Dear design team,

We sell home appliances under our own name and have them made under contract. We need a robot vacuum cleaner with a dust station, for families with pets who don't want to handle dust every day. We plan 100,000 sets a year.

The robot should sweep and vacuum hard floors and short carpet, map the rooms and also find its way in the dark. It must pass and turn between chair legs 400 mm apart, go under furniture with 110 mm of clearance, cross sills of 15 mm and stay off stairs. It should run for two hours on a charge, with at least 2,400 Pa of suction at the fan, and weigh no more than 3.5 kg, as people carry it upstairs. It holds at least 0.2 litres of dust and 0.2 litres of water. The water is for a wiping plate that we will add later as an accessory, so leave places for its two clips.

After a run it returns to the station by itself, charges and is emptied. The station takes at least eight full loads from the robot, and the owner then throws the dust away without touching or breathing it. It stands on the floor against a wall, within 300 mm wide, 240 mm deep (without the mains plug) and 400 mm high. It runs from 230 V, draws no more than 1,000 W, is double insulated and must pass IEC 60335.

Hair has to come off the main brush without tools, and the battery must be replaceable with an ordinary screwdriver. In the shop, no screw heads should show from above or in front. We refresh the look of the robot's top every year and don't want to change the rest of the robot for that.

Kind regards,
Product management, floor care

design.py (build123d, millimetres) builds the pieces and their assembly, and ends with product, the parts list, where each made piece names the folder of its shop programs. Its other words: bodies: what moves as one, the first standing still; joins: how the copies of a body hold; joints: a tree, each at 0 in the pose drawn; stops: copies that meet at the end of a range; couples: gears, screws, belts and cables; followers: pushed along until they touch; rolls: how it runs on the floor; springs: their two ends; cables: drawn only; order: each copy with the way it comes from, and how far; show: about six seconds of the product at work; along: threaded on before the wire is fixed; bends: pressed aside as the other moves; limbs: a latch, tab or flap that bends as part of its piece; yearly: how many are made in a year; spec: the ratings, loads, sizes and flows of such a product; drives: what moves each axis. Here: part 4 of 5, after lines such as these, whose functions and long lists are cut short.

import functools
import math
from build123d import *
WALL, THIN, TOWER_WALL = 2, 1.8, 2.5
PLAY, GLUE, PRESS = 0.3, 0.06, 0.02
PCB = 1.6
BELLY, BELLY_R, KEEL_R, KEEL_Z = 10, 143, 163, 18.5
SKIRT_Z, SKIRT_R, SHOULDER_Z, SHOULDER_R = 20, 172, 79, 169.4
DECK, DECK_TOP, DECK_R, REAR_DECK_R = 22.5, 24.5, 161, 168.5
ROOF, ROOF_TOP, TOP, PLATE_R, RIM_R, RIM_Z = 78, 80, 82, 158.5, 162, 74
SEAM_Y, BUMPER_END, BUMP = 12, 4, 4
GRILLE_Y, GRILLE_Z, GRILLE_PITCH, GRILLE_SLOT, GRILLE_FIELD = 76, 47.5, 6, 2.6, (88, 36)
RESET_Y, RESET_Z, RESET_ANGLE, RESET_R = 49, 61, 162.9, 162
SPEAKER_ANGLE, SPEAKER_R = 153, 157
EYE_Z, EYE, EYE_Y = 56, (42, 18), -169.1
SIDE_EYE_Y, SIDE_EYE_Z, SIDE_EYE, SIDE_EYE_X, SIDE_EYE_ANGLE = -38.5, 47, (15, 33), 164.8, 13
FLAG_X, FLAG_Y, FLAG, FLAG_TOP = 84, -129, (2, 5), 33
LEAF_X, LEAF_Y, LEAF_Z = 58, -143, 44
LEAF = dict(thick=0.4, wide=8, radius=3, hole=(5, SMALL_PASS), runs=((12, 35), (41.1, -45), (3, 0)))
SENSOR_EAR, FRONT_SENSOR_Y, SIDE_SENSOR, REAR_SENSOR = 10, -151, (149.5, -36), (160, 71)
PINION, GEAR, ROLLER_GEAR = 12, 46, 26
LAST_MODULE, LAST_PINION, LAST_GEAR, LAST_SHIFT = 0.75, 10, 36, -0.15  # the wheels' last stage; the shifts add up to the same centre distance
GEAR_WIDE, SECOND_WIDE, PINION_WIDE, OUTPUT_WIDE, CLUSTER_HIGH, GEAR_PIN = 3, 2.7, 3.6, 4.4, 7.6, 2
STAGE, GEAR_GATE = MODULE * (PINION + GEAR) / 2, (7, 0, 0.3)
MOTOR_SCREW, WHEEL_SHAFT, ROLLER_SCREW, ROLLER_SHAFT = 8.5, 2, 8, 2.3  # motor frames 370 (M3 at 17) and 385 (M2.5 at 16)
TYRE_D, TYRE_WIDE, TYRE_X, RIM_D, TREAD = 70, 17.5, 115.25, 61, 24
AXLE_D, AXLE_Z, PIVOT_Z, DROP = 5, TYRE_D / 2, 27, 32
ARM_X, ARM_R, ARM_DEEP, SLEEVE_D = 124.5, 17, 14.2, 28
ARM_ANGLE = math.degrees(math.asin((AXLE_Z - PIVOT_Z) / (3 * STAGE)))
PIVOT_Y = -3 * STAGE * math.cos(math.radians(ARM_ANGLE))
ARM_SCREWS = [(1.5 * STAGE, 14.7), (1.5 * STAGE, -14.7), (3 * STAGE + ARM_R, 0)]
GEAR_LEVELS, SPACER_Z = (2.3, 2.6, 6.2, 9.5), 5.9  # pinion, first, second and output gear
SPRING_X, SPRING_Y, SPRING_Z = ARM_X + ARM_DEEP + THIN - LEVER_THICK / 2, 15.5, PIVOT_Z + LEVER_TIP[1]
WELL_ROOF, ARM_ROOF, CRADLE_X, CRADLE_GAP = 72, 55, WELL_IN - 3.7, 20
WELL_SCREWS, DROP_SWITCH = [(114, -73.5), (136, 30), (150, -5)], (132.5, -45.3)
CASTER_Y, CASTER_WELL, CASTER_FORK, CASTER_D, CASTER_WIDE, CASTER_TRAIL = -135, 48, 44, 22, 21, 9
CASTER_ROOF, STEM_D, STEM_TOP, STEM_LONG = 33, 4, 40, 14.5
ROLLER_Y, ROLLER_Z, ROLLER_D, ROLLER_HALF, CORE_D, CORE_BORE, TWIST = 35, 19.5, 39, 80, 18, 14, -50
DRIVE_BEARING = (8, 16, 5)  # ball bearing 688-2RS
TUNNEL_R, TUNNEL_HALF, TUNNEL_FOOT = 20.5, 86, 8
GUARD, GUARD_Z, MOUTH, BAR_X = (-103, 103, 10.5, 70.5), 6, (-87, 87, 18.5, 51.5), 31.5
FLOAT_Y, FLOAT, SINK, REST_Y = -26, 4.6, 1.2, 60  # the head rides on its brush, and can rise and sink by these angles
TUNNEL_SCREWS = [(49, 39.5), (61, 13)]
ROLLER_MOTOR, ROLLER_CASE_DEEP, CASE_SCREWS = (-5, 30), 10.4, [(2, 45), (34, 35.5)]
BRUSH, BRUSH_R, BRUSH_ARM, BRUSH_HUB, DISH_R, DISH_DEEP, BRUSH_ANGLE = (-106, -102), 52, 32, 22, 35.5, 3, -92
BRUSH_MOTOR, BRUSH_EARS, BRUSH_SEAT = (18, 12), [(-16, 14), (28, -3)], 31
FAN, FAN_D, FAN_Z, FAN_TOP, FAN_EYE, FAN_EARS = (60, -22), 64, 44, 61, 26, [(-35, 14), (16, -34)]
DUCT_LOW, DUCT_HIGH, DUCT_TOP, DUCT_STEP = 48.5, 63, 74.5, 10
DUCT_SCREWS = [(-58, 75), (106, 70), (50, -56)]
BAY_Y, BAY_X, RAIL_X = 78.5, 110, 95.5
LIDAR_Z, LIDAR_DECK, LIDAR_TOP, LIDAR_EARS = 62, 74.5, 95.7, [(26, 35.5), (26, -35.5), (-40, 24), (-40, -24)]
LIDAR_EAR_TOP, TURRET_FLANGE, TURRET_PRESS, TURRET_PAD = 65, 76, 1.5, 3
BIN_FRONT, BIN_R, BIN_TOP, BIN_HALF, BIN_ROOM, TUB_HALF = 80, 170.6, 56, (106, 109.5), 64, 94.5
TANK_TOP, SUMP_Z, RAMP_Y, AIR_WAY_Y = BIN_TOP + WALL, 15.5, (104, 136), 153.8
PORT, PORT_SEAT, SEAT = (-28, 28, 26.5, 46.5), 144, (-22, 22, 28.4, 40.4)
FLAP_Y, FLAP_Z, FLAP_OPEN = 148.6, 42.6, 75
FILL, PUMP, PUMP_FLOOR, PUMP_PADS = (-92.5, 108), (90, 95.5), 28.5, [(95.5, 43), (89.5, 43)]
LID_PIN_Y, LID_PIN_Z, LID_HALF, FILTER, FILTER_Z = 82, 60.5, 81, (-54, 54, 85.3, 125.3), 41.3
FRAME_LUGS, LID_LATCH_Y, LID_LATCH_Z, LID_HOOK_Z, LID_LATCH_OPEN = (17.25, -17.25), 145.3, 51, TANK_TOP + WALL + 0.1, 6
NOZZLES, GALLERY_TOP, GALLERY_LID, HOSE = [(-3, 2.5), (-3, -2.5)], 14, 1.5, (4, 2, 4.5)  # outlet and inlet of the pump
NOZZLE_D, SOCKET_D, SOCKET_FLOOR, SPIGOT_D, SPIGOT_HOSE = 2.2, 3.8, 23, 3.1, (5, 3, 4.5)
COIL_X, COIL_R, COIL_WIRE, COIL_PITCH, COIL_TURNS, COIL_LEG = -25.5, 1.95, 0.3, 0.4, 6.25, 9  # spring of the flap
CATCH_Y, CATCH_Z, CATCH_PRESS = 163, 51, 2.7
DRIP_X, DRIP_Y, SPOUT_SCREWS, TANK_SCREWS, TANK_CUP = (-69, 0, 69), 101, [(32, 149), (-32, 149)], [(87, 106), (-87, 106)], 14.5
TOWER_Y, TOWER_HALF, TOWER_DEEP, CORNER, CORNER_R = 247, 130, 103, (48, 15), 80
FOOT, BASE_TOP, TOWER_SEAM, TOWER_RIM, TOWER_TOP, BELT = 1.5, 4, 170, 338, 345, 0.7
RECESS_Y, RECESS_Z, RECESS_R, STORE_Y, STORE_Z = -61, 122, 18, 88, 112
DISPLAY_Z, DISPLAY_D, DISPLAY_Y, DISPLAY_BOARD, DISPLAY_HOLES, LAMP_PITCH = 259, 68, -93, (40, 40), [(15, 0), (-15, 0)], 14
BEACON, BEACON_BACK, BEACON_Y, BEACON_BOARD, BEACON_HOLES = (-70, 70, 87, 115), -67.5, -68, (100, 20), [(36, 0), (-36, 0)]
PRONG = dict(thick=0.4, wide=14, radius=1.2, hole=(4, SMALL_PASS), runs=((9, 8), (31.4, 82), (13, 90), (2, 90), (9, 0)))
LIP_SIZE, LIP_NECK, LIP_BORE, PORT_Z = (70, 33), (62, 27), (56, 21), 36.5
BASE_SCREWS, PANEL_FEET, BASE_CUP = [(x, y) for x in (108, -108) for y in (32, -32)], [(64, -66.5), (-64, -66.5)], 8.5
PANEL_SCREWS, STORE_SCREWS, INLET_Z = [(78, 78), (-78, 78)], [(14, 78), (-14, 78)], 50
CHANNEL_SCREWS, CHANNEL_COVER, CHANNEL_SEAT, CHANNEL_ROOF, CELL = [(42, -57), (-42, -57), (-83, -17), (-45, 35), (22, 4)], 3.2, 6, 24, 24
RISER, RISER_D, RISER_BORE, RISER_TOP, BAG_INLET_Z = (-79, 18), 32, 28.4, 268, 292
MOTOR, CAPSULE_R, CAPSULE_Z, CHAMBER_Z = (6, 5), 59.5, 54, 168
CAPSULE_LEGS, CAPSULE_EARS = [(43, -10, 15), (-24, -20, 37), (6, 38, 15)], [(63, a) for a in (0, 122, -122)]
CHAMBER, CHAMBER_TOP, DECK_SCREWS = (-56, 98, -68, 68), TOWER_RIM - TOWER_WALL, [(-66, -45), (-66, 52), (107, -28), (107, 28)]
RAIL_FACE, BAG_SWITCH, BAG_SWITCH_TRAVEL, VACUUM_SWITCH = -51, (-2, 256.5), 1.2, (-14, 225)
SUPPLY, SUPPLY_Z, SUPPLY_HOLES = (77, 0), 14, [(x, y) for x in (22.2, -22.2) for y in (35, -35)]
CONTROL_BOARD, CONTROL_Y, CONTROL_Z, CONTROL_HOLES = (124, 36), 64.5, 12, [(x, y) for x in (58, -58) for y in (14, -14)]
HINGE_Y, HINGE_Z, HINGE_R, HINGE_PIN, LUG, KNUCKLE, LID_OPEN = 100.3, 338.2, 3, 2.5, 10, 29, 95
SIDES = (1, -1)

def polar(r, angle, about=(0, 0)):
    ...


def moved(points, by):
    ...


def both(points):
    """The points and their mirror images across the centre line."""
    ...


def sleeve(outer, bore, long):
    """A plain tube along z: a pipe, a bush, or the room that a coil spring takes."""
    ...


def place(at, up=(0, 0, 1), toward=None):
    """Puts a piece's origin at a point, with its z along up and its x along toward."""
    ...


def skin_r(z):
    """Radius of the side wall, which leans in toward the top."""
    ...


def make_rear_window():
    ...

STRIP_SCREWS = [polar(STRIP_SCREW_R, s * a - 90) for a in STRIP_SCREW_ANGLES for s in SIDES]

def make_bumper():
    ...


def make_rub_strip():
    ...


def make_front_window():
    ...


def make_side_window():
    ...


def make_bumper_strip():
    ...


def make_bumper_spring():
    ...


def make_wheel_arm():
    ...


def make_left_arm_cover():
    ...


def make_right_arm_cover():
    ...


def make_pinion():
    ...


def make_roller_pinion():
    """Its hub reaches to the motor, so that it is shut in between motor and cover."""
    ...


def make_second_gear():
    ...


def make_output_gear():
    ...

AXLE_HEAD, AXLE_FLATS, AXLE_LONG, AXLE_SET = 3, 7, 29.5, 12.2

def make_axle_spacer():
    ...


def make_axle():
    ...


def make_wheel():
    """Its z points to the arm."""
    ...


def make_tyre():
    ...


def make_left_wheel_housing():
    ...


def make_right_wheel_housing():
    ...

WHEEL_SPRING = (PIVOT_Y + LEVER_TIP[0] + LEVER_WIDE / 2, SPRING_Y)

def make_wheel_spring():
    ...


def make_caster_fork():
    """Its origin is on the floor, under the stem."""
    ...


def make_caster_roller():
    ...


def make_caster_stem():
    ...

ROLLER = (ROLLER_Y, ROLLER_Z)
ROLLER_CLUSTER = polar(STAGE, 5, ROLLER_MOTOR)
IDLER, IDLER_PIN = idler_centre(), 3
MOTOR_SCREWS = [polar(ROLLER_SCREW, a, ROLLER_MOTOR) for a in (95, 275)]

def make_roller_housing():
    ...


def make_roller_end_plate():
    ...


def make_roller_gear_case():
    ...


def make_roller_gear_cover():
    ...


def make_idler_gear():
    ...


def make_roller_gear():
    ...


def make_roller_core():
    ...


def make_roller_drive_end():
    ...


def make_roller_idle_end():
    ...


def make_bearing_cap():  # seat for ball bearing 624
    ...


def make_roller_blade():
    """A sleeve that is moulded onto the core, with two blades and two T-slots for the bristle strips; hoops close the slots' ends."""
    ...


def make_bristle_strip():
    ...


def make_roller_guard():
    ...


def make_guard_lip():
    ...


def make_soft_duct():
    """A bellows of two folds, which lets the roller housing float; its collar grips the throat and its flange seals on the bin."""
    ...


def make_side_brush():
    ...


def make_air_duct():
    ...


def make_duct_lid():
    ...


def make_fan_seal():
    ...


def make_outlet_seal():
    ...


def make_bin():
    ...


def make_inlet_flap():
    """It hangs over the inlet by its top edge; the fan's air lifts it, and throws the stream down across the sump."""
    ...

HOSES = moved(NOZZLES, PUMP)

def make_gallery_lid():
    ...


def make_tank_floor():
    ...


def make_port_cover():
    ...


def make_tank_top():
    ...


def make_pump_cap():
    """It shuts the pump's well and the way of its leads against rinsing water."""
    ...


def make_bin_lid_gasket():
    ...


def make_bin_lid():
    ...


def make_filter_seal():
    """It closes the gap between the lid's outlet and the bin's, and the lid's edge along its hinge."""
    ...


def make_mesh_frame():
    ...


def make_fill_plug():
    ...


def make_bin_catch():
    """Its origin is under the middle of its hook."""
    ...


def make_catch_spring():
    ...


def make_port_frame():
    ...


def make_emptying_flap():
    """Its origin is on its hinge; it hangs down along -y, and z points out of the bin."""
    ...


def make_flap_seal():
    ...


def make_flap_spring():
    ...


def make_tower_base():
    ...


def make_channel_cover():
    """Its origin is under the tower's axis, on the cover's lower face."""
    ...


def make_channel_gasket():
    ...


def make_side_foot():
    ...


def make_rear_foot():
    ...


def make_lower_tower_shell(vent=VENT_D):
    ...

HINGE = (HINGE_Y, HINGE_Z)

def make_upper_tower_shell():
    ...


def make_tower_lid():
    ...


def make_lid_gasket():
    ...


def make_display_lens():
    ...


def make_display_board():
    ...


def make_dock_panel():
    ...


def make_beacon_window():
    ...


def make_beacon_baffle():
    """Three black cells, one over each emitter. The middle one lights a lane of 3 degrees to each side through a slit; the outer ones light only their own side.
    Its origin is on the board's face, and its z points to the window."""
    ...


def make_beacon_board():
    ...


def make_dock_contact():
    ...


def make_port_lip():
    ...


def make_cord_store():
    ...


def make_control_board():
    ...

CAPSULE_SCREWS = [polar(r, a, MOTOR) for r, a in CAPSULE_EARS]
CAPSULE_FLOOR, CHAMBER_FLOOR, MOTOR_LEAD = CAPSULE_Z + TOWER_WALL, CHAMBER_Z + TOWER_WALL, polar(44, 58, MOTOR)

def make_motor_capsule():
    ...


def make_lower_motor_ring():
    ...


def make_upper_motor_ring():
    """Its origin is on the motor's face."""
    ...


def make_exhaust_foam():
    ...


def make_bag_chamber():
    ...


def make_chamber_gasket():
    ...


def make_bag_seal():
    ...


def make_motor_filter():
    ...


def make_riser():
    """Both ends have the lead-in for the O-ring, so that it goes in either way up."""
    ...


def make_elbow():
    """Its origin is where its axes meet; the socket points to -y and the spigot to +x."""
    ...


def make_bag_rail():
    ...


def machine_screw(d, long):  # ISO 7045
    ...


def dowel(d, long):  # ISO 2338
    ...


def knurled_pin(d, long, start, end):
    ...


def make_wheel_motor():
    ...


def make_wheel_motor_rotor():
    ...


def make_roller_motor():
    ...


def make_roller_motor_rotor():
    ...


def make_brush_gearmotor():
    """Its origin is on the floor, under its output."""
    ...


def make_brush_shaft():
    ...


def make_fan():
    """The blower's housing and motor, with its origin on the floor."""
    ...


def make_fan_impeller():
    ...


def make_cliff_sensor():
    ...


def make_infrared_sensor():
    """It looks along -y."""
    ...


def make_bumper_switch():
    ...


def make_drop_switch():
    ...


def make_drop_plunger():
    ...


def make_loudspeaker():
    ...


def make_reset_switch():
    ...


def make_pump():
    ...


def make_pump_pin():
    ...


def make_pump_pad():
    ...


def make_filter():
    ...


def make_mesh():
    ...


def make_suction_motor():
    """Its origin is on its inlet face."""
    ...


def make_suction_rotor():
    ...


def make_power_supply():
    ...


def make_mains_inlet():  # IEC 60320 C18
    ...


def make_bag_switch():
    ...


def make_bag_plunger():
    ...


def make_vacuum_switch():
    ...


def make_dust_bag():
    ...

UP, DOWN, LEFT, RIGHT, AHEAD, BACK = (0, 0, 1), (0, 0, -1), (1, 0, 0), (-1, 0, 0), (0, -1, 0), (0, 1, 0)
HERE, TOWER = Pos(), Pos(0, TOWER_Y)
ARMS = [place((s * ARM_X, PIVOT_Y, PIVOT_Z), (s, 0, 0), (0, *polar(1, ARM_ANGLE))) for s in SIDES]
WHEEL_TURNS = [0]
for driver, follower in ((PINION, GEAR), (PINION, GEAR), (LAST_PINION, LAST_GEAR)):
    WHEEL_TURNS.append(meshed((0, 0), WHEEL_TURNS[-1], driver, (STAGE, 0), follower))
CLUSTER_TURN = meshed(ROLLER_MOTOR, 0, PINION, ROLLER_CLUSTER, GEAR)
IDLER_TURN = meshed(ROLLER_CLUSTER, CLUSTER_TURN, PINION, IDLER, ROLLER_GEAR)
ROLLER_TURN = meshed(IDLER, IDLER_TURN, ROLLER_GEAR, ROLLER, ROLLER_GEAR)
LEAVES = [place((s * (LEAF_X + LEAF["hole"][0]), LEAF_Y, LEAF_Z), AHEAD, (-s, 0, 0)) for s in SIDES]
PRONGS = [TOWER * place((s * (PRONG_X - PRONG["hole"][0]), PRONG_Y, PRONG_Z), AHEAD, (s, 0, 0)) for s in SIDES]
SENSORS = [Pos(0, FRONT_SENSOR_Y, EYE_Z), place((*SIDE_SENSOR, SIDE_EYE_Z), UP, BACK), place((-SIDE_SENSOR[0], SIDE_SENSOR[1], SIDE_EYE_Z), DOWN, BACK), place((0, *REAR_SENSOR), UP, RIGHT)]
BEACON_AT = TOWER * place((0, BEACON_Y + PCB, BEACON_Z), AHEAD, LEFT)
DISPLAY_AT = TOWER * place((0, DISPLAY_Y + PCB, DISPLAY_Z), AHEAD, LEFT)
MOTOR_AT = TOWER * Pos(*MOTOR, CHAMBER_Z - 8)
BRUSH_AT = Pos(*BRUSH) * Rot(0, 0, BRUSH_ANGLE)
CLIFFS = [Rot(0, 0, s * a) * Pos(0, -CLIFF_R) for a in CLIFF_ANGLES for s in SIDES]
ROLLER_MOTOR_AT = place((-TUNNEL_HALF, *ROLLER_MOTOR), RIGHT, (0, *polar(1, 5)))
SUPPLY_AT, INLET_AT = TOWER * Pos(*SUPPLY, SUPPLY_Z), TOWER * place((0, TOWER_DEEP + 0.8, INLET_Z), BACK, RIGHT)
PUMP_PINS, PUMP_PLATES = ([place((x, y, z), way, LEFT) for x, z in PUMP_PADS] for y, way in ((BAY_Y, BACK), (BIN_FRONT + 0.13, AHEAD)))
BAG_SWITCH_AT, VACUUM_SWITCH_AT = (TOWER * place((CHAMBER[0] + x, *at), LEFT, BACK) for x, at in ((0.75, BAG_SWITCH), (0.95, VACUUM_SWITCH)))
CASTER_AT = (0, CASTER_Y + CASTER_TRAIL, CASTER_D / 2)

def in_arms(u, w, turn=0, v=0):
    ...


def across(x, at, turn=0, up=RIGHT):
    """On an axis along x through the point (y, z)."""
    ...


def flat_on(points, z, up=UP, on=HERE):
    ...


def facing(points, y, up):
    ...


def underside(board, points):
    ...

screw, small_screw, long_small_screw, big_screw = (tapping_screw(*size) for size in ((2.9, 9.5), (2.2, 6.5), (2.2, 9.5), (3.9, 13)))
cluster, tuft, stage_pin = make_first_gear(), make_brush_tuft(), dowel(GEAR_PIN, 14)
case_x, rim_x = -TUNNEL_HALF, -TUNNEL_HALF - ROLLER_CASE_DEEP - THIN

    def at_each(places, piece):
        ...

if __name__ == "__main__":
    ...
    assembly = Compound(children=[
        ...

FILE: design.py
        place((0, skin_r(REAR_SENSOR[1]) - WALL, REAR_SENSOR[1]), BACK, LEFT) * make_rear_window(),  # Rear window-1
        *at_each(SENSORS, make_infrared_sensor()),  # Infrared sensor
        *at_each([place((spot * Pos(SENSOR_EAR, 0)).position + Vector(up), up) for spot, up in zip(SENSORS, (UP, UP, UP, DOWN))], screw),  # Sensor screw
        *at_each(CLIFFS, make_cliff_sensor()),  # Cliff sensor
        place((*polar(SPEAKER_R, SPEAKER_ANGLE), GRILLE_Z), (*polar(1, SPEAKER_ANGLE), 0)) * make_loudspeaker(),  # Loudspeaker-1
        place((*polar(RESET_R, RESET_ANGLE), RESET_Z), (*polar(1, RESET_ANGLE), 0), UP) * make_reset_switch(),  # Reset switch-1

        HERE * make_bumper(),  # Bumper-1
        HERE * make_rub_strip(),  # Rub strip-1
        place((0, EYE_Y + WALL, EYE_Z), AHEAD, LEFT) * make_front_window(),  # Front window-1
        *at_each([place((s * SIDE_EYE_X, SIDE_EYE_Y, SIDE_EYE_Z), (s, 0, 0), BACK) for s in SIDES], make_side_window()),  # Side window
        HERE * make_bumper_strip(),  # Bumper strip-1
        *at_each(flat_on(STRIP_SCREWS, SKIRT_Z + 0.8, DOWN), small_screw),  # Strip screw
        *at_each(LEAVES, make_bumper_spring()),  # Bumper spring
        *at_each([spot * Pos(LEAF["hole"][0], 0, LEAF["thick"]) for spot in LEAVES], small_screw),  # Spring screw
        *at_each(flat_on(both([(FLAG_X, FLAG_Y)]), DECK_TOP, UP, HERE), make_bumper_switch()),  # Bumper switch
        *at_each(flat_on(both([(FLAG_X, FLAG_Y + 15)]), DECK_TOP + WALL), small_screw),  # Switch screw

        *at_each(ARMS, make_wheel_arm()),  # Wheel arm
        ARMS[0] * make_left_arm_cover(),  # Left arm cover-1
        ARMS[1] * make_right_arm_cover(),  # Right arm cover-1
        *at_each([arm * Pos(*at, ARM_DEEP + THIN) for arm in ARMS for at in ARM_SCREWS], small_screw),  # Arm screw
        *at_each(ARMS, make_wheel_motor()),  # Wheel motor
        *at_each(ARMS, make_wheel_motor_rotor()),  # Wheel motor rotor
        *at_each([arm * Pos(0, s * MOTOR_SCREW, WALL) for arm in ARMS for s in SIDES], machine_screw(3, 5)),  # Motor screw
        *at_each(in_arms(0, GEAR_LEVELS[0]), make_pinion()),  # Pinion
        *at_each([*in_arms(STAGE, GEAR_LEVELS[1], WHEEL_TURNS[1]), across(case_x - 10, ROLLER_CLUSTER, CLUSTER_TURN, LEFT)], cluster),  # First gear
        *at_each(in_arms(2 * STAGE, GEAR_LEVELS[2], WHEEL_TURNS[2]), make_second_gear()),  # Second gear
        *at_each(in_arms(3 * STAGE, GEAR_LEVELS[3], WHEEL_TURNS[3]), make_output_gear()),  # Output gear
        *at_each([arm * Pos(k * STAGE, 0, 1) for arm in ARMS for k in (1, 2)], stage_pin),  # Gear pin
        *at_each(in_arms(3 * STAGE, -2.2), sleeve(8.02, AXLE_D + 0.06, 8)),  # Axle bush
        *at_each(in_arms(3 * STAGE, SPACER_Z), make_axle_spacer()),  # Axle spacer
        *at_each(in_arms(3 * STAGE, -AXLE_SET), make_axle()),  # Axle
        *at_each(in_arms(3 * STAGE, TYRE_X - ARM_X), make_wheel()),  # Wheel
        *at_each(in_arms(3 * STAGE, TYRE_X - ARM_X), make_tyre()),  # Tyre
        HERE * make_left_wheel_housing(),  # Left wheel housing-1
        HERE * make_right_wheel_housing(),  # Right wheel housing-1
        *at_each(flat_on(both(WELL_SCREWS), PIVOT_Z + WALL), screw),  # Housing screw
        *at_each([place((s * SPRING_X, WHEEL_SPRING[0], SPRING_Z), BACK) for s in SIDES], make_wheel_spring()),  # Wheel spring
        *at_each(flat_on(both([DROP_SWITCH]), ARM_ROOF + WALL), make_drop_switch()),  # Drop switch
        *at_each(flat_on(both([DROP_SWITCH]), ARM_ROOF + WALL), make_drop_plunger()),  # Drop plunger

        Pos(0, CASTER_Y) * make_caster_fork(),  # Caster fork-1
        place(CASTER_AT, LEFT) * make_caster_roller(),  # Caster roller-1
        place(Vector(CASTER_AT) - Vector(15, 0, 0), LEFT) * knurled_pin(3, 30, 25.5, 29.5),  # Caster axle-1
        Pos(0, CASTER_Y, STEM_TOP) * make_caster_stem(),  # Caster stem-1

        HERE * make_roller_housing(),  # Roller housing-1
        HERE * make_roller_end_plate(),  # Roller end plate-1
        HERE * make_roller_gear_case(),  # Roller gear case-1
        HERE * make_roller_gear_cover(),  # Roller gear cover-1
        *at_each([across(s * (TUNNEL_HALF + WALL), at, 0, (s, 0, 0)) for s in SIDES for at in TUNNEL_SCREWS], small_screw),  # End screw
        *at_each([across(rim_x, at) for at in CASE_SCREWS], small_screw),  # Case screw
        ROLLER_MOTOR_AT * make_roller_motor(),  # Roller motor-1
        across(case_x, ROLLER_MOTOR) * make_roller_motor_rotor(),  # Roller motor rotor-1
        *at_each([across(case_x - WALL, at) for at in MOTOR_SCREWS], machine_screw(2.5, 5)),  # Roller motor screw
        across(case_x - 10.2, ROLLER_MOTOR, 0, LEFT) * make_roller_pinion(),  # Roller pinion-1
        across(case_x + 3.3, IDLER) * dowel(IDLER_PIN, 10),  # Idler pin-1
        across(case_x - 1, ROLLER_CLUSTER) * dowel(GEAR_PIN, 12),  # Roller gear pin-1
        across(case_x - 2.4, IDLER, IDLER_TURN) * make_idler_gear(),  # Idler gear-1
        across(case_x - 2.4, ROLLER, ROLLER_TURN) * make_roller_gear(),  # Roller gear-1
        across(case_x - WALL, ROLLER, 0, LEFT) * sleeve(10.6, DRIVE_BEARING[0], DRIVE_BEARING[2]),  # Drive bearing inner-1
        across(case_x - WALL, ROLLER, 0, LEFT) * sleeve(DRIVE_BEARING[1], 10.7, DRIVE_BEARING[2]),  # Drive bearing outer-1
        across(ROLLER_HALF, ROLLER) * make_roller_core(),  # Roller core-1
        across(-ROLLER_HALF, ROLLER, ROLLER_TURN) * make_roller_drive_end(),  # Roller drive end-1
        across(ROLLER_HALF, ROLLER, 0, LEFT) * make_roller_idle_end(),  # Roller idle end-1
        across(0, ROLLER, 20, LEFT) * make_roller_blade(),  # Roller blade-1
        *at_each([across(0, ROLLER, a, LEFT) for a in (110, 290)], make_bristle_strip()),  # Bristle strip
        across(ROLLER_HALF + 7, ROLLER, 0, LEFT) * sleeve(6.9, 4, 5),  # Roller bearing inner-1
        across(ROLLER_HALF + 7, ROLLER, 0, LEFT) * sleeve(13, 7, 5),  # Roller bearing outer-1
        across(ROLLER_HALF + 6.5, ROLLER, 0, LEFT) * make_bearing_cap(),  # Bearing cap-1
        HERE * make_roller_guard(),  # Roller guard-1
        Pos(0, MOUTH[3], GUARD_Z) * make_guard_lip(),  # Guard lip-1
        HERE * make_soft_duct(),  # Soft duct-1

        Pos(*BRUSH) * make_brush_gearmotor(),  # Brush gearmotor-1
        BRUSH_AT * make_brush_shaft(),  # Brush shaft-1
        *at_each(flat_on(moved(BRUSH_EARS, BRUSH), BRUSH_SEAT + WALL), screw),  # Gearmotor screw
        BRUSH_AT * make_side_brush(),  # Side brush-1
        *at_each([BRUSH_AT * Rot(0, 0, a) for a in (0, 120, 240)], tuft),  # Brush tuft
        place((*BRUSH, 11), DOWN) * machine_screw(3, 8),  # Brush screw-1

        Pos(*FAN) * make_fan(),  # Fan-1
        Pos(*FAN) * make_fan_impeller(),  # Fan impeller-1
        *at_each(flat_on(moved(FAN_EARS, FAN), FAN_Z + WALL), screw),  # Fan screw
        HERE * make_air_duct(),  # Air duct-1
        HERE * make_duct_lid(),  # Duct lid-1
        *at_each(flat_on(DUCT_SCREWS, DUCT_TOP), screw),  # Duct screw
        Pos(*FAN, DUCT_HIGH - 3) * make_fan_seal(),  # Fan seal-1
        place((0, BAY_Y - 0.2, 0), BACK, RIGHT) * make_outlet_seal(),  # Outlet seal-1
        *at_each(PUMP_PINS, make_pump_pin()),  # Pump pin

        HERE * make_bin(),  # Bin-1
        HERE * make_tank_floor(),  # Tank floor-1
        Pos(0, 0, GALLERY_TOP) * make_gallery_lid(),  # Gallery lid-1
        Pos(*HOSES[0], GALLERY_TOP + GALLERY_LID) * sleeve(*SPIGOT_HOSE),  # Spigot sleeve-1
        *at_each(flat_on(HOSES, PUMP_FLOOR - HOSE[2]), sleeve(*HOSE)),  # Nozzle sleeve
        place((0, BIN_FRONT + WALL + 0.2, 0), BACK, RIGHT) * make_inlet_flap(),  # Inlet flap-1
        *at_each(flat_on(TANK_SCREWS, TANK_CUP - THIN, DOWN), small_screw),  # Tank screw
        HERE * make_tank_top(),  # Tank top-1
        HERE * make_pump_cap(),  # Pump cap-1
        Pos(0, 0, TANK_TOP - 1) * make_bin_lid_gasket(),  # Bin lid gasket-1
        HERE * make_port_cover(),  # Port cover-1
        *at_each(flat_on(SPOUT_SCREWS, BELLY + 0.6, DOWN), long_small_screw),  # Port cover screw
        HERE * make_bin_lid(),  # Bin lid-1
        *at_each([across(s * (LID_HALF - 5.6), (LID_PIN_Y, LID_PIN_Z), 0, (s, 0, 0)) for s in SIDES], knurled_pin(GEAR_PIN, 10, 6, 9.7)),  # Bin lid pin
        Pos(0, 0, FILTER_Z) * make_filter(),  # Filter-1
        place((0, FILTER[2] - THIN + 0.05, 0), AHEAD, LEFT) * make_filter_seal(),  # Filter seal-1
        Pos(0, 0, FILTER_Z - 0.2) * make_mesh(),  # Mesh-1

        HERE * make_mesh_frame(),  # Mesh frame-1
        Pos(*FILL, TANK_TOP) * make_fill_plug(),  # Fill plug-1
        Pos(*PUMP, PUMP_FLOOR) * make_pump(),  # Water pump-1
        *at_each(PUMP_PLATES, make_pump_pad()),  # Pump pad
        Pos(0, CATCH_Y, CATCH_Z) * make_bin_catch(),  # Bin catch-1
        Pos(0, CATCH_Y - 1, PORT[3] + THIN) * make_catch_spring(),  # Catch spring-1
        HERE * make_port_frame(),  # Port frame-1
        place((0, FLAP_Y, FLAP_Z), BACK, RIGHT) * make_emptying_flap(),  # Emptying flap-1
        place((0, PORT_SEAT, 0), BACK, RIGHT) * make_flap_seal(),  # Flap seal-1
        across(COIL_X, (FLAP_Y, FLAP_Z), 0, LEFT) * make_flap_spring(),  # Flap spring-1

        TOWER * make_tower_base(),  # Tower base-1
        TOWER * Pos(0, 0, CHANNEL_COVER) * make_channel_cover(),  # Channel cover-1
        TOWER * Pos(0, 0, CHANNEL_COVER + WALL) * make_channel_gasket(),  # Channel gasket-1
        *at_each(flat_on(CHANNEL_SCREWS, CHANNEL_COVER, DOWN, TOWER), screw),  # Channel screw
        *at_each([TOWER * Rot(0, 0, a) for a in (0, 180)], make_side_foot()),  # Side foot
        TOWER * make_rear_foot(),  # Rear foot-1
        TOWER * make_lower_tower_shell(),  # Lower tower shell-1
        *at_each(flat_on(BASE_SCREWS + PANEL_FEET, BASE_CUP - WALL, DOWN, TOWER), screw),  # Base screw
        TOWER * make_dock_panel(),  # Dock panel-1
        *at_each(facing(PANEL_SCREWS, RECESS_Y + 2.8, BACK), screw),  # Panel screw
        TOWER * make_beacon_window(),  # Beacon window-1
        BEACON_AT * Pos(0, 0, PCB) * make_beacon_baffle(),  # Beacon baffle-1
        BEACON_AT * make_beacon_board(),  # Beacon board-1
        *at_each(underside(BEACON_AT, BEACON_HOLES), small_screw),  # Beacon screw
        *at_each(PRONGS, make_dock_contact()),  # Dock contact
        *at_each([spot * place((PRONG["hole"][0], 0, 0), DOWN) for spot in PRONGS], small_screw),  # Dock contact screw
        TOWER * make_port_lip(),  # Port lip-1
        TOWER * make_cord_store(),  # Cord store-1
        *at_each(facing(STORE_SCREWS, STORE_Y - 1.73, AHEAD), screw),  # Store screw
        INLET_AT * make_mains_inlet(),  # Mains inlet-1
        SUPPLY_AT * make_power_supply(),  # Power supply-1
        *at_each(flat_on(moved(SUPPLY_HOLES, SUPPLY), SUPPLY_Z + PCB, UP, TOWER), screw),  # Supply screw
        TOWER * Pos(0, CONTROL_Y, CONTROL_Z) * make_control_board(),  # Control board-1
        *at_each(flat_on(moved(CONTROL_HOLES, (0, CONTROL_Y)), CONTROL_Z + PCB, UP, TOWER), screw),  # Control board screw
        TOWER * make_motor_capsule(),  # Motor capsule-1
        *at_each([TOWER * Pos(x, y, z + WALL) for x, y, z in CAPSULE_LEGS], screw),  # Leg screw
        TOWER * Pos(*MOTOR, CAPSULE_FLOOR) * make_exhaust_foam(),  # Exhaust foam-1
        TOWER * Pos(*MOTOR, CAPSULE_FLOOR) * make_lower_motor_ring(),  # Lower motor ring-1
        MOTOR_AT * make_suction_motor(),  # Suction motor-1
        MOTOR_AT * make_suction_rotor(),  # Suction rotor-1
        MOTOR_AT * make_upper_motor_ring(),  # Upper motor ring-1
        TOWER * Pos(*RISER, CHANNEL_ROOF + WALL) * make_riser(),  # Riser-1
        TOWER * make_bag_chamber(),  # Bag chamber-1
        *at_each(flat_on(CAPSULE_SCREWS, CHAMBER_FLOOR, UP, TOWER), big_screw),  # Capsule screw
        TOWER * place((*RISER, BAG_INLET_Z), AHEAD, LEFT) * make_elbow(),  # Elbow-1
        TOWER * make_bag_rail(),  # Bag rail-1
        TOWER * Pos(*RISER, RISER_TOP - 8.55) * Torus(RISER_D / 2 + 0.75, 0.75),  # Riser seal-1
        TOWER * across(RAIL_FACE - 2.1, (RISER[1], BAG_INLET_Z), 0, LEFT) * make_bag_seal(),  # Bag seal-1
        TOWER * Pos(0, 0, CHAMBER_TOP - 1) * make_chamber_gasket(),  # Chamber gasket-1
        BAG_SWITCH_AT * make_bag_switch(),  # Bag switch-1
        BAG_SWITCH_AT * make_bag_plunger(),  # Bag plunger-1
        VACUUM_SWITCH_AT * make_vacuum_switch(),  # Vacuum switch-1
        TOWER * Pos(*MOTOR, CHAMBER_FLOOR) * make_motor_filter(),  # Motor filter-1
        TOWER * make_dust_bag(),  # Dust bag-1
        TOWER * make_upper_tower_shell(),  # Upper tower shell-1
        *at_each(flat_on(DECK_SCREWS, TOWER_RIM, UP, TOWER), screw),  # Deck screw
        TOWER * make_display_lens(),  # Display lens-1
        DISPLAY_AT * make_display_board(),  # Display board-1
        *at_each(underside(DISPLAY_AT, DISPLAY_HOLES), small_screw),  # Display screw
        TOWER * Pos(0, 0, TOWER_RIM) * make_lid_gasket(),  # Lid gasket-1
        TOWER * make_tower_lid(),  # Tower lid-1
        TOWER * across(-KNUCKLE, HINGE, 0, LEFT) * knurled_pin(HINGE_PIN, 2 * KNUCKLE, KNUCKLE - 5, KNUCKLE + 5),  # Hinge pin-1
    ])


def n(name, *numbers):
    """Copies of a piece: all from 1 to the number, or those listed."""
    return [f"{name}-{k}" for k in (numbers if len(numbers) > 1 else range(1, numbers[0] + 1))]


def one(*names):
    return [f"{name}-1" for name in names]


def put(copies, way=None, travel=25, **more):
    return {"put": one(copies) if isinstance(copies, str) and copies[0] != "@" else [copies] if isinstance(copies, str) else copies, **({"from": list(way), "travel": travel} if way else {}), **more}


def group(name, *steps):
    return {"group": name, "steps": list(steps)}


def joint(name, kind, on, at, axis, span=None, **more):
    return {"name": name, "type": kind, "on": on, "moves": more.pop("moves", name), "at": list(at), "axis": list(axis), **({"range": list(span)} if span else {}), **more}


def in_tower(x, y, z):
    return [x, y + TOWER_Y, z]


GLOSS, SATIN, INNER, SMOKE = "#060608 plastic", "#141418 plastic", "#1c1c1e plastic", "#242428 plastic"
MADE = {
    ("ABS", SATIN): ["Bottom cover", "Upper shell", "Battery door", "Turret", "Left arm cover", "Right arm cover", "Roller guard"],
    ("ABS", INNER): ["Chassis", "Left wheel housing", "Right wheel housing", "Roller housing", "Roller end plate", "Air duct", "Duct lid", "Mesh frame", "Port frame", "Emptying flap", "Riser", "Elbow", "Bag rail", "Beacon baffle"],
    ("ABS", "#d8d8d8 plastic"): ["Roller core", "Roller drive end", "Roller idle end"],
    ("ABS", SMOKE): ["Bin", "Tank floor", "Gallery lid", "Tank top", "Pump cap", "Port cover", "Bin lid"],
    ("ABS V0", SATIN): ["Tower base", "Lower tower shell", "Upper tower shell", "Tower lid", "Cord store", "Bag chamber", "Motor capsule"],
    ("ABS V0", GLOSS): ["Dock panel"],
    ("PC-ABS", SATIN): ["Bumper", "Bumper strip"],
    ("PC", GLOSS): ["Top plate", "Button", "Front window", "Side window", "Rear window", "Beacon window"],
    ("PC", "clear"): ["Channel cover"],
    ("acrylic", GLOSS): ["Display lens"],
    ("acetal (POM)", "white plastic"): ["Pinion", "Roller pinion", "Second gear", "Idler gear"],
    ("acetal (POM)", SATIN): ["Wheel arm", "Caster roller", "Bin catch", "Bearing cap", "Roller gear case", "Roller gear cover"],
    ("PA6", "#e6dfc8 plastic"): ["First gear", "Roller gear"],
    ("PA6-GF30", "#e6dfc8 plastic"): ["Output gear"],
    ("PA6", SATIN): ["Caster fork", "Wheel"],
    ("TPU", "black rubber"): ["Tyre", "Side brush"],
    ("TPE", "black rubber"): ["Rub strip", "Port lip"],
    ("TPE", "#e4e4e4 rubber"): ["Roller blade"],
    ("rubber EPDM", "black rubber"): ["Guard lip", "Lower motor ring", "Upper motor ring", "Flap seal", "Turret pad", "Soft duct", "Inlet flap"],
    ("rubber EPDM", "#55555a rubber"): ["Side foot", "Rear foot"],
    ("silicone", "#2c3034 rubber"): ["Fill plug"],
    ("foam", "#303030 foam"): ["Battery pad", "Fan seal", "Outlet seal", "Filter seal", "Bin lid gasket", "Channel gasket", "Chamber gasket", "Bag seal", "Lid gasket", "Exhaust foam"],
    ("felt", "white felt"): ["Motor filter"],
    ("aluminium 5052-H32", "aluminium"): ["Trim disc"],
    ("brass C260", "brass"): ["Axle spacer"],
    ("phosphor bronze", "gold"): ["Charging contact", "Dock contact"],
    ("stainless spring steel 301", "stainless steel"): ["Bumper spring"],
    ("stainless steel 304", "stainless steel"): ["Flap spring", "Catch spring", "Turret spring"],
    ("spring steel", "zinc steel"): ["Wheel spring"],
    ("cold-heading steel C10C", "nickel steel"): ["Axle", "Caster stem"],
    ("FR4", "green"): ["Main board", "Key board", "Control board", "Beacon board", "Display board"],
}
STANDARD = {
    "TAPPING 2.9x9.5": ["Cover screw", "Shell screw", "Lidar screw", "Housing screw", "Gearmotor screw", "Fan screw", "Duct screw", "Channel screw", "Base screw", "Panel screw", "Store screw", "Leg screw", "Deck screw", "Sensor screw",
                        "Door screw", "Key board screw", "Supply screw", "Control board screw"],
    "TAPPING 2.2x6.5": ["Contact screw", "Strip screw", "Spring screw", "Switch screw", "Arm screw", "End screw", "Case screw", "Beacon screw", "Dock contact screw", "Display screw", "Tank screw", "Main board screw"],
    "TAPPING 2.2x9.5": ["Port cover screw"], "TAPPING 3.9x13": ["Capsule screw"],
    "ISO7045 M3x5": ["Motor screw"], "ISO7045 M2.5x5": ["Roller motor screw"], "ISO7045 M3x8": ["Brush screw"],  # these three with a locking patch
    "ISO2338 2x14": ["Gear pin"], "ISO2338 2x12": ["Roller gear pin"], "ISO2338 3x10": ["Idler pin"], "ORING 32x1.5": ["Riser seal"],
    "BEARING 624": ["Roller bearing inner", "Roller bearing outer"], "BEARING 688": ["Drive bearing inner", "Drive bearing outer"],  # both with rubber seals
}
UNITS = {  # each part: grams, material, finish
    "brushed DC motor 370, 14.4 V 5000 rpm 4 W, 0.005 N m, with Hall encoder and suppression capacitor": {"Wheel motor": (38, "steel", "zinc steel"), "Wheel motor rotor": (18, "steel", "steel")},
    "brushed DC motor 385, 14.4 V 10000 rpm 11 W, 0.01 N m, with suppression capacitor": {"Roller motor": (52, "steel", "zinc steel"), "Roller motor rotor": (26, "steel", "steel")},
    "geared DC motor 14.4 V 1 W, gearbox 50:1, 150 rpm 0.03 N m, with suppression capacitor": {"Brush gearmotor": (46, "plastic", INNER), "Brush shaft": (4, "plastic", "white plastic")},
    "brushless motor with blower, 14.4 V 25 W, 17000 rpm, 2700 Pa, with driver, speed input and Hall speed output": {"Fan": (115, "plastic", INNER), "Fan impeller": (35, "plastic", "white plastic")},
    "lidar scanner 360 degrees, 0.15 to 8 m, 5 V 1.2 W, with motor, belt and optical encoder": {"Lidar base": (88, "plastic", INNER), "Lidar head": (55, "plastic", GLOSS)},
    "vacuum cleaner motor with fan, 230 V 950 W 30000 rpm, double insulated, with thermal cut-out and suppression capacitor": {"Suction motor": (640, "steel", "zinc steel"), "Suction rotor": (310, "steel", "aluminium")},
    "microswitch with pin plunger, 30 V 0.1 A, snap-in": {"Drop switch": (1, "plastic", "black plastic"), "Drop plunger": (0.1, "plastic", "red plastic")},
    "lithium-ion battery pack 4S2P 18650, 14.4 V 6.8 Ah, with protection, balancing and thermistor": {"Battery": (410, "plastic", "#1f5fc0 plastic")},
    "battery connector with 3 blade terminals, 7 A, snap-in": {"Battery socket": (1, "plastic", "black plastic")},
    "infrared cliff sensor module, 3.3 V, snap-in": {"Cliff sensor": (3, "plastic", "#2a2426 plastic")},
    "infrared distance sensor and beacon receiver module, 3.3 V": {"Infrared sensor": (2, "plastic", "black plastic")},
    "slotted optical switch, 3.3 V": {"Bumper switch": (1, "plastic", "black plastic")},
    "loudspeaker 28 mm, 8 ohm 1 W": {"Loudspeaker": (7, "steel", "blackened steel")},
    "tact switch 6 x 6 x 5, with leads": {"Reset switch": (0.3, "plastic", "black plastic")},
    "sealed push switch 8 mm with cone plunger, 1.5 mm stroke, closes at 0.5 mm, 30 V 0.1 A": {"Bag switch": (3, "plastic", "black plastic"), "Bag plunger": (0.1, "plastic", "red plastic")},
    "vacuum switch, closes at 12 kPa, 30 V 0.1 A": {"Vacuum switch": (4, "plastic", "black plastic")},
    "diaphragm water pump 5 V 0.5 W, with plug-in nozzles": {"Water pump": (12, "plastic", "#e2cf4a plastic")},
    "silicone hose 2 x 4, 4.5 long": {"Nozzle sleeve": (0.05, "silicone", "white rubber")},
    "silicone hose 3 x 5, 4.5 long": {"Spigot sleeve": (0.07, "silicone", "white rubber")},
    "spring-loaded contact pin 3 mm, 1 A, with knurled shank": {"Pump pin": (0.2, "brass", "gold")},
    "contact pad 4 x 5, gilded": {"Pump pad": (0.1, "brass", "gold")},
    "pleated HEPA filter H11, 108 x 40 x 8, with sealing edge and pull tab": {"Filter": (9, "paper", "white paper")},
    "nylon filter mesh, 150 micron": {"Mesh": (0.5, "fabric", "#c8ccd0 fabric")},
    "nylon bristle strip, tufted": {"Bristle strip": (4, "PA6", "black plastic")},
    "nylon bristle tuft": {"Brush tuft": (0.1, "PA6", "black plastic")},
    "knurled pin 3 x 30": {"Caster axle": (1.7, "stainless steel 304", "stainless steel")},
    "knurled hinge pin 2 x 10": {"Bin lid pin": (0.25, "stainless steel 304", "stainless steel")},
    "knurled hinge pin 2.5 x 58": {"Hinge pin": (2.2, "stainless steel 304", "stainless steel")},
    "sintered bronze bush 5 x 8 x 8": {"Axle bush": (1.7, "sintered bronze", "bronze")},
    "open-frame power supply 230 V to 24 V 2 A, 48 W, class II": {"Power supply": (120, "FR4", "#2f6b3a plastic")},
    "mains inlet IEC 60320 C18, 250 V 10 A, snap-in": {"Mains inlet": (8, "plastic", "black plastic")},
    "nonwoven dust bag 2.5 L with collar and inlet flap": {"Dust bag": (35, "fabric", "white fabric")},
}
PIECES = {name: {"folder": name.lower().replace(" ", "_"), "material": material, "finish": finish} for (material, finish), names in MADE.items() for name in names}
PIECES |= {name: {"bought": size} for size, names in STANDARD.items() for name in names}
PIECES |= {name: {"bought": unit, "grams": grams, "material": material, "finish": finish} for unit, parts in UNITS.items() for name, (grams, material, finish) in parts.items()}
for name, d, pitch, r in (("Wheel motor", 3, 0.5, MOTOR_SCREW), ("Roller motor", 2.5, 0.45, ROLLER_SCREW)):
    PIECES[name]["threads"] = [{"male": False, "d": d, "pitch": pitch, "from": [0, s * r, 0], "to": [0, s * r, -4]} for s in SIDES]
PIECES["Brush shaft"]["threads"] = [{"male": False, "d": 3, "pitch": 0.5, "from": [0, 0, 12.8], "to": [0, 0, 20]}]
for name in ("Bumper spring", "Dock contact", "Flap spring", "Brush tuft"):
    PIECES[name]["flexible"] = True

BODIES, JOINS, JOINTS, STOPS, COUPLES, FOLLOWERS, SPRINGS, DRIVES, WHEEL_GROUPS, WHEEL_STEPS = {"chassis": []}, [], [], [], [], [], [], [], [], []
for k, (side, s) in enumerate((("left", 1), ("right", -1)), 1):
    arm, wheel, rotor, first, second, plunger = (f"{side} {name}" for name in ("arm", "wheel", "rotor", "first gear", "second gear", "drop switch"))
    cover, housing, out, inward = f"{side.title()} arm cover-1", f"{side.title()} wheel housing-1", (s, 0, 0), (-s, 0, 0)
    own = lambda *names: [f"{name}-{k}" for name in names]
    pins, motor_screws, arm_screws = n("Gear pin", 2 * k - 1, 2 * k), n("Motor screw", 2 * k - 1, 2 * k), n("Arm screw", 3 * k - 2, 3 * k - 1, 3 * k)
    axis = lambda stage: (s * ARM_X, *polar(stage * STAGE, ARM_ANGLE, (PIVOT_Y, PIVOT_Z)))
    BODIES |= {arm: [*own("Wheel arm", "Wheel motor", "Axle bush"), cover, *pins, *motor_screws, *arm_screws], wheel: own("Wheel", "Tyre", "Axle", "Axle spacer", "Output gear"),
               rotor: own("Wheel motor rotor", "Pinion"), first: own("First gear"), second: own("Second gear"), plunger: own("Drop plunger")}
    JOINS += [[*own("Tyre", "Wheel"), "overmould"], [*own("Axle", "Wheel"), "press"], [*own("Output gear", "Axle"), "press"], [*own("Pinion", "Wheel motor rotor"), "press"],
              [*own("Axle bush", "Wheel arm"), "press"], [*own("Drop switch"), housing, "snap"], *[[pin, *own("Wheel arm"), "press"] for pin in pins]]
    JOINTS += [joint(arm, "hinge", "chassis", axis(0), LEFT, (-DROP, 0), lifted=True), joint(wheel, "hinge", arm, axis(3), LEFT), joint(second, "hinge", arm, axis(2), LEFT),
               joint(first, "hinge", arm, axis(1), LEFT), joint(rotor, "hinge", arm, axis(0), LEFT), joint(plunger, "slide", "chassis", (s * DROP_SWITCH[0], DROP_SWITCH[1], ARM_ROOF), UP, (-1, 1))]
    STOPS += [{"joint": arm, "at": -DROP, "between": [cover, housing]}, {"joint": arm, "at": 0, "between": [*own("Wheel arm"), housing]}]
    COUPLES += [{"follows": follower, "drive": drive, "ratio": -ratio, "between": own(*pair)}
                for follower, drive, ratio, pair in ((second, wheel, LAST_GEAR / LAST_PINION, ("Second gear", "Output gear")), (first, second, GEAR / PINION, ("First gear", "Second gear")), (rotor, first, GEAR / PINION, ("Pinion", "First gear")))]
    FOLLOWERS += [{"joint": plunger, "between": [*own("Drop plunger"), cover], "toward": -1}]
    SPRINGS += [{"copy": f"Wheel spring-{k}", "from": [arm, [s * SPRING_X, WHEEL_SPRING[0], SPRING_Z]], "to": ["chassis", [s * SPRING_X, WHEEL_SPRING[1], SPRING_Z]]}]
    DRIVES += [{"joint": wheel, "by": own("Wheel motor", "Wheel motor rotor"), "rated": 0.23, "peak": 0.8, "speed": 490}]
    WHEEL_GROUPS += [
        group(wheel, put(own("Wheel")), put(own("Tyre"), in_place="poured"), put(own("Axle"), inward, 35)),
        group(arm, put(own("Wheel arm")), put(own("Axle bush") + pins, out), put(own("Wheel motor", "Wheel motor rotor"), inward, 45), put(motor_screws, out), put(own("Pinion"), out), put(own("First gear"), out),
              put(own("Second gear"), out), put(f"@{wheel}", inward, 30), put(own("Axle spacer"), out), put(own("Output gear"), out), put([cover], out), put(arm_screws, out))]
    WHEEL_STEPS += [put([housing], UP, 60), put(n("Housing screw", 3 * k - 2, 3 * k - 1, 3 * k), UP), put(own("Drop switch", "Drop plunger"), UP), put(own("Wheel spring"), UP)]

BODIES |= {
    "caster": one("Caster fork", "Caster axle", "Caster stem"), "caster roller": one("Caster roller"),
    "roller housing": [*one("Roller housing", "Roller end plate", "Roller gear case", "Roller gear cover", "Roller motor", "Roller gear pin", "Idler pin", "Roller bearing outer", "Drive bearing outer", "Bearing cap", "Roller guard", "Guard lip"), *n("End screw", 4), *n("Case screw", 2), *n("Roller motor screw", 2)],
    "roller": [*one("Roller gear", "Roller core", "Roller drive end", "Roller idle end", "Roller bearing inner", "Drive bearing inner", "Roller blade"), *n("Bristle strip", 2)],
    "idler": one("Idler gear"), "roller first gear": ["First gear-3"], "roller rotor": one("Roller motor rotor", "Roller pinion"),
    "side brush": [*one("Brush shaft", "Side brush", "Brush screw"), *n("Brush tuft", 3)],
    "fan": one("Fan impeller"), "lidar": one("Lidar head"), "turret": one("Turret", "Trim disc", "Turret pad"),
    "bumper": [*one("Bumper", "Rub strip", "Front window", "Bumper strip"), *n("Side window", 2), *n("Strip screw", 8)],
    "bin": [*one("Bin", "Tank floor", "Gallery lid", "Spigot sleeve", "Tank top", "Port cover", "Fill plug", "Water pump", "Pump cap", "Inlet flap", "Bin lid gasket", "Port frame", "Flap seal", "Catch spring", "Flap spring"), *n("Nozzle sleeve", 2), *n("Pump pad", 2), *n("Port cover screw", 2), *n("Tank screw", 2), *n("Bin lid pin", 2)],
    "bin lid": one("Bin lid", "Filter", "Filter seal", "Mesh", "Mesh frame"), "catch": one("Bin catch"), "flap": one("Emptying flap"),
    "tower": [*one("Tower base", "Channel cover", "Channel gasket", "Rear foot", "Lower tower shell", "Dock panel", "Beacon window", "Beacon baffle", "Beacon board", "Port lip", "Cord store", "Mains inlet", "Power supply", "Control board", "Motor capsule", "Exhaust foam",
                   "Lower motor ring", "Suction motor", "Upper motor ring", "Riser", "Riser seal", "Bag chamber", "Chamber gasket", "Elbow", "Bag rail", "Bag seal", "Bag switch", "Vacuum switch", "Motor filter", "Upper tower shell", "Display lens", "Display board", "Lid gasket", "Hinge pin"),
              *(copy for name, count in (("Channel screw", 5), ("Side foot", 2), ("Base screw", 6), ("Panel screw", 2), ("Beacon screw", 2), ("Dock contact", 2), ("Dock contact screw", 2), ("Store screw", 2), ("Supply screw", 4),
                                         ("Control board screw", 4), ("Leg screw", 3), ("Capsule screw", 3), ("Deck screw", 4), ("Display screw", 2)) for copy in n(name, count))],
    "tower fan": one("Suction rotor"), "tower lid": one("Tower lid"), "bag": one("Dust bag"), "bag switch": one("Bag plunger"),
}
for how, pairs in {
    "glue": [("Top plate", "Upper shell"), ("Trim disc", "Turret"), ("Battery pad", "Battery door"), ("Rear window", "Upper shell"), ("Loudspeaker", "Chassis"), ("Front window", "Bumper"), ("Guard lip", "Roller guard"),
             ("Fan seal", "Air duct"), ("Outlet seal", "Air duct"), ("Flap seal", "Bin"), ("Mesh", "Mesh frame"), ("Port frame", "Bin"), ("Channel gasket", "Channel cover"), ("Rear foot", "Tower base"),
             ("Beacon window", "Dock panel"), ("Elbow", "Bag chamber"), ("Bag rail", "Bag chamber"), ("Display lens", "Upper tower shell"), ("Lid gasket", "Upper tower shell"), ("Riser", "Tower base"), ("Roller drive end", "Roller core"), ("Roller idle end", "Roller core"), ("Soft duct", "Chassis"), ("Port lip", "Dock panel"),
             ("Turret pad", "Turret"), ("Filter seal", "Bin lid"), ("Chamber gasket", "Bag chamber"), ("Bag seal", "Bag chamber"), ("Inlet flap", "Bin"), ("Pump cap", "Tank top"), ("Bin lid gasket", "Tank top"), ("Vacuum switch", "Bag chamber")],
    "press": [("Caster stem", "Caster fork"), ("Caster axle", "Caster fork"), ("Roller gear pin", "Roller gear case"), ("Roller bearing inner", "Roller idle end"), ("Roller bearing outer", "Bearing cap"),
              ("Idler pin", "Roller gear case"), ("Roller pinion", "Roller motor rotor"), ("Fill plug", "Tank top"), ("Water pump", "Tank top"), ("Spigot sleeve", "Gallery lid"),
              ("Drive bearing outer", "Roller gear case"), ("Drive bearing inner", "Roller gear"), ("Hinge pin", "Upper tower shell"), ("Reset switch", "Chassis"),
              ("Riser seal", "Elbow"), ("Motor filter", "Bag chamber"), ("Exhaust foam", "Motor capsule")],  # sleeves are stretched over their nozzles, and the O-ring and the filters are only squeezed into their seats
    "weld": [("Duct lid", "Air duct"), ("Tank floor", "Bin"), ("Gallery lid", "Tank floor"), ("Tank top", "Bin")],  # ultrasonic
    "snap": [("Roller guard", "Roller housing"), ("Mesh frame", "Bin lid"), ("Mains inlet", "Cord store"), ("Battery socket", "Chassis")], "overmould": [("Rub strip", "Bumper"), ("Roller blade", "Roller core")],
}.items():
    JOINS += [[*one(*pair), how] for pair in pairs]
for copies, to, how in ((n("Side window", 2), "Bumper", "glue"), (n("Bristle strip", 2), "Roller blade", "snap"), (n("Side foot", 2), "Tower base", "glue"), (n("Pump pad", 2), "Bin", "glue"), (n("Cliff sensor", 4), "Chassis", "snap"),
                        (n("Pump pin", 2), "Chassis", "press"), (n("Bin lid pin", 2), "Tank top", "press"), (n("Nozzle sleeve", 2), "Water pump", "press")):
    JOINS += [[copy, f"{to}-1", how] for copy in copies]
JOINS += [["Side brush-1", tuft, "overmould"] for tuft in n("Brush tuft", 3)]

UNDOCKED, BIN_OUT, BIN_LID_OPEN, SLEW = 300, 110, 241, 1.3
JOINTS += [
    joint("caster", "hinge", "chassis", (0, CASTER_Y, CASTER_ROOF), UP), joint("caster roller", "hinge", "caster", CASTER_AT, LEFT),
    joint("roller housing", "hinge", "chassis", (0, FLOAT_Y, PIVOT_Z), LEFT, (-SINK, FLOAT), lifted=True),
    *(joint(name, "hinge", "roller housing", (-TUNNEL_HALF, *at), LEFT) for name, at in (("roller", ROLLER), ("idler", IDLER), ("roller first gear", ROLLER_CLUSTER), ("roller rotor", ROLLER_MOTOR))),
    joint("side brush", "hinge", "chassis", (*BRUSH, DECK), UP), joint("fan", "hinge", "chassis", (*FAN, FAN_Z), UP), joint("lidar", "hinge", "chassis", (0, 0, LIDAR_DECK), UP),
    joint("turret", "slide", "chassis", (0, 0, ROOF), DOWN, (0, TURRET_PRESS)),
    joint("bumper", "turn-slide", "chassis", (0, FLAG_Y, EYE_Z), BACK, about=list(UP), range={"slide": [0, BUMP], "turn": [-SLEW, SLEW]}, after={"bumper.slide": BUMP / 2}),  # struck on a flank, it slews about the far flag and the near one trips its switch
    joint("dock", "slide", "chassis", (0, BIN_R, PORT_Z), BACK, (0, UNDOCKED), moves="tower", comes_out=True),  # no guide joins them: the robot rolls away and the tower stays
    joint("bin", "slide", "chassis", (0, BIN_FRONT, DECK_TOP), BACK, (0, BIN_OUT), comes_out=True, after={"dock": UNDOCKED, "catch": CATCH_PRESS}),
    joint("catch", "slide", "bin", (0, CATCH_Y, CATCH_Z), DOWN, (0, CATCH_PRESS)),
    joint("bin lid", "hinge", "bin", (0, LID_PIN_Y, LID_PIN_Z), LEFT, (0, BIN_LID_OPEN), holds_by=one("Tank top", "Bin lid"), after={"dock": UNDOCKED, "catch": CATCH_PRESS, "bin": BIN_OUT + 70, "lid latch": LID_LATCH_OPEN}),
    joint("flap", "hinge", "bin", (0, FLAP_Y, FLAP_Z), LEFT, (0, FLAP_OPEN)),  # the tower's suction opens it against its spring
    joint("tower fan", "hinge", "tower", in_tower(*MOTOR, CHAMBER_Z), UP),
    joint("tower lid", "hinge", "tower", in_tower(0, *HINGE), RIGHT, (0, LID_OPEN), holds_by="hand"),  # its weight keeps it shut or open, and the vacuum draws it onto its gasket
    joint("bag", "slide", "tower", in_tower(RAIL_FACE, RISER[1], BAG_INLET_Z), UP, (0, 170), comes_out=True, holds_by="hand", after={"tower lid": LID_OPEN}),
    joint("bag switch", "slide", "tower", in_tower(RAIL_FACE, *BAG_SWITCH), LEFT, (-PLAY, BAG_SWITCH_TRAVEL)),
]
FOLLOWERS += [{"joint": "bag switch", "between": one("Bag plunger", "Dust bag"), "toward": 1}]
STOPS += [{"joint": name, "at": at, "between": one(*pair)} for name, at, pair in (
    ("roller housing", -SINK, ("Roller end plate", "Chassis")), ("roller housing", FLOAT, ("Roller end plate", "Air duct")), ("turret", 0, ("Turret", "Upper shell")), ("turret", TURRET_PRESS, ("Turret", "Lidar base")),
    ("bumper.slide", 0, ("Bumper strip", "Chassis")), ("bumper.slide", BUMP, ("Bumper", "Chassis")), ("catch", 0, ("Bin catch", "Tank top")), ("catch", CATCH_PRESS, ("Bin catch", "Bin")),
    ("flap", 0, ("Emptying flap", "Flap seal")), ("bin lid", 0, ("Bin lid", "Tank top")), ("bin lid", BIN_LID_OPEN, ("Bin lid", "Tank top")), ("bag", 0, ("Dust bag", "Bag rail")),
    ("tower lid", 0, ("Tower lid", "Upper tower shell")), ("tower lid", LID_OPEN, ("Tower lid", "Upper tower shell")))]
COUPLES += [{"follows": "idler", "drive": "roller", "ratio": -1, "between": one("Idler gear", "Roller gear")},
            {"follows": "roller first gear", "drive": "idler", "ratio": -ROLLER_GEAR / PINION, "between": ["First gear-3", "Idler gear-1"]},
            {"follows": "roller rotor", "drive": "roller first gear", "ratio": -GEAR / PINION, "between": ["Roller pinion-1", "First gear-3"]}]
SPRINGS += [{"copy": f"Turret spring-{k}", "from": ["chassis", [x, y, LIDAR_EAR_TOP]], "to": ["turret", [x, y, TURRET_FLANGE]]} for k, (x, y) in enumerate(LIDAR_EARS, 1)]
SPRINGS += [{"copy": "Catch spring-1", "from": ["bin", [0, CATCH_Y - 1, PORT[3] + THIN]], "to": ["catch", [0, CATCH_Y - 1, CATCH_Z + 9.5]]},
            {"copy": "Flap spring-1", "from": ["bin", [COIL_X, FLAP_Y + COIL_LEG, FLAP_Z + COIL_R]], "to": ["flap", [COIL_X + COIL_PITCH * COIL_TURNS, FLAP_Y - COIL_R, FLAP_Z - COIL_LEG]]}]
SPRINGS += [{"copy": f"Bumper spring-{k}", "from": ["chassis", [s * LEAF_X, LEAF_Y, LEAF_Z]], "to": ["bumper", [s * 13.7, -168, LEAF_Z]]} for k, s in enumerate(SIDES, 1)]
DRIVES += [{"joint": name, "by": one(*by), "rated": rated, "peak": peak, "speed": speed} for name, by, rated, peak, speed in (
    ("roller", ("Roller motor", "Roller motor rotor"), 0.07, 0.3, 7200), ("side brush", ("Brush gearmotor", "Brush shaft"), 0.03, 0.1, 900), ("fan", ("Fan", "Fan impeller"), 0.01, 0.02, 102000),
    ("lidar", ("Lidar base", "Lidar head"), 0.003, 0.01, 2160), ("tower fan", ("Suction motor", "Suction rotor"), 0.2, 0.5, 180000))]

ORDER = [
    *WHEEL_GROUPS,
    group("roller drive", put("Roller housing"), put("Roller end plate", LEFT), put("Roller gear case", RIGHT), put(n("End screw", 1, 2), LEFT), put(n("End screw", 3, 4), RIGHT), put(one("Roller gear pin", "Idler pin"), RIGHT),
          put(one("Roller motor", "Roller motor rotor"), LEFT), put(n("Roller motor screw", 2), RIGHT), put(one("Drive bearing inner", "Drive bearing outer"), RIGHT), put("Roller gear", RIGHT), put("Idler gear", RIGHT), put(["First gear-3"], RIGHT), put("Roller pinion", RIGHT),
          put("Roller gear cover", RIGHT), put(n("Case screw", 2), RIGHT)),
    group("roller", put("Roller core"), put("Roller blade", in_place="poured"), *(put([copy], (0, *polar(1, a))) for copy, a in zip(n("Bristle strip", 2), (110, 290))), put("Roller drive end", RIGHT), put("Roller idle end", LEFT),
          put(one("Roller bearing inner", "Roller bearing outer"), LEFT), put("Bearing cap", LEFT)),
    group("guard", put("Roller guard"), put("Guard lip", DOWN)),
    group("caster", put("Caster fork"), put("Caster roller", DOWN), put("Caster axle", LEFT, 35)),
    group("side brush", put(n("Brush tuft", 3)), put("Side brush", in_place="poured")),
    group("duct", put("Air duct"), put("Duct lid", UP), put("Fan seal", DOWN), put("Outlet seal", BACK)),
    group("turret", put("Turret"), put("Trim disc", UP), put("Turret pad", DOWN)),
    group("top", put("Upper shell"), put("Rear window", BACK), put(n("Charging contact", 2), AHEAD, 15), put(n("Contact screw", 2), DOWN), put(["Infrared sensor-4"], DOWN), put(["Sensor screw-4"], DOWN), put("Button", DOWN), put("@turret", DOWN, 40),
          put("Key board", DOWN), put(n("Key board screw", 3), DOWN), put(n("Turret spring", 4), DOWN), put(one("Lidar base", "Lidar head"), DOWN, 45), put(n("Lidar screw", 4), DOWN), put("Top plate", UP)),
    group("bumper", put("Bumper"), put("Rub strip", in_place="poured"), put("Front window", AHEAD), put(["Side window-1"], LEFT), put(["Side window-2"], RIGHT)),
    group("door", put("Battery door"), put("Battery pad", UP)),
    group("mesh", put("Mesh frame"), put("Mesh", UP)),
    group("bin lid", put("Bin lid"), put("Filter seal", AHEAD), put("Filter", DOWN), put("@mesh", DOWN)),
    group("floor", put("Tank floor"), put("Gallery lid", UP), put("Spigot sleeve", UP)),
    group("pump", put("Water pump"), put(n("Nozzle sleeve", 2), DOWN)),
    group("flap", put("Emptying flap"), put("Flap spring", RIGHT, 12)),
    group("port", put("Port frame"), put("@flap", AHEAD)),
    group("bin", put("Bin"), put("@floor", DOWN), put(n("Tank screw", 2), DOWN), put("Flap seal", BACK, 35), put("@port", BACK, 35), put("Catch spring", UP), put("Bin catch", UP), put("Tank top", UP, 55), put("@pump", UP, 50), put("Fill plug", UP), put(n("Pump pad", 2), AHEAD),
          put("Inlet flap", path=[[0, 5, 0], [0, 0, 40]]), put("Bin lid gasket", UP),
          put("Port cover", DOWN), put(n("Port cover screw", 2), DOWN), put("@bin lid", UP, 30), put(["Bin lid pin-1"], LEFT, 12), put(["Bin lid pin-2"], RIGHT, 12), put("Pump cap", UP)),
    group("channel", put("Channel cover"), put("Channel gasket", UP)),
    group("beacon", put("Beacon window"), put("Beacon baffle", BACK), put("Beacon board", BACK), put(n("Beacon screw", 2), BACK)),
    group("panel", put("Dock panel"), put("@beacon", BACK, 30), put(n("Dock contact", 2), BACK), put(n("Dock contact screw", 2), BACK), put("Port lip", AHEAD)),
    group("store", put("Cord store"), put("Mains inlet", BACK, 30)),

    group("lower shell", put("Lower tower shell"), put("@store", BACK), put(n("Store screw", 2), AHEAD), put("@panel", AHEAD, 40), put(n("Panel screw", 2), BACK)),
    group("chamber", put("Bag chamber"), put(one("Bag switch", "Bag plunger"), LEFT), put("Vacuum switch", RIGHT), put("Bag rail", LEFT), put("Elbow", RIGHT), put("Bag seal", LEFT), put("Riser seal", DOWN), put("Chamber gasket", UP)),
    group("display", put("Display lens"), put("Display board", BACK), put(n("Display screw", 2), BACK)),
    group("tower", put("Tower base"), put("@channel", DOWN), put(n("Channel screw", 5), DOWN), put(one("Power supply", "Control board"), UP), put(n("Supply screw", 4) + n("Control board screw", 4), UP),
          put("@lower shell", UP, 70), put(n("Base screw", 6), DOWN), put([*n("Side foot", 2), "Rear foot-1"], DOWN), put("Motor capsule", UP, 170), put(n("Leg screw", 3), UP, 50), put(one("Exhaust foam", "Lower motor ring"), UP, 120),
          put(one("Suction motor", "Suction rotor"), UP, 120), put("Upper motor ring", UP), put("Riser", UP, 160), put("@chamber", UP, 110), put(n("Capsule screw", 3), UP), put("Upper tower shell", UP, 175), put(n("Deck screw", 4), UP),
          put("@display", AHEAD), put("Motor filter", UP, 175), put("Lid gasket", UP), put("Dust bag", UP, 170), put("Tower lid", UP), put("Hinge pin", LEFT, 65)),
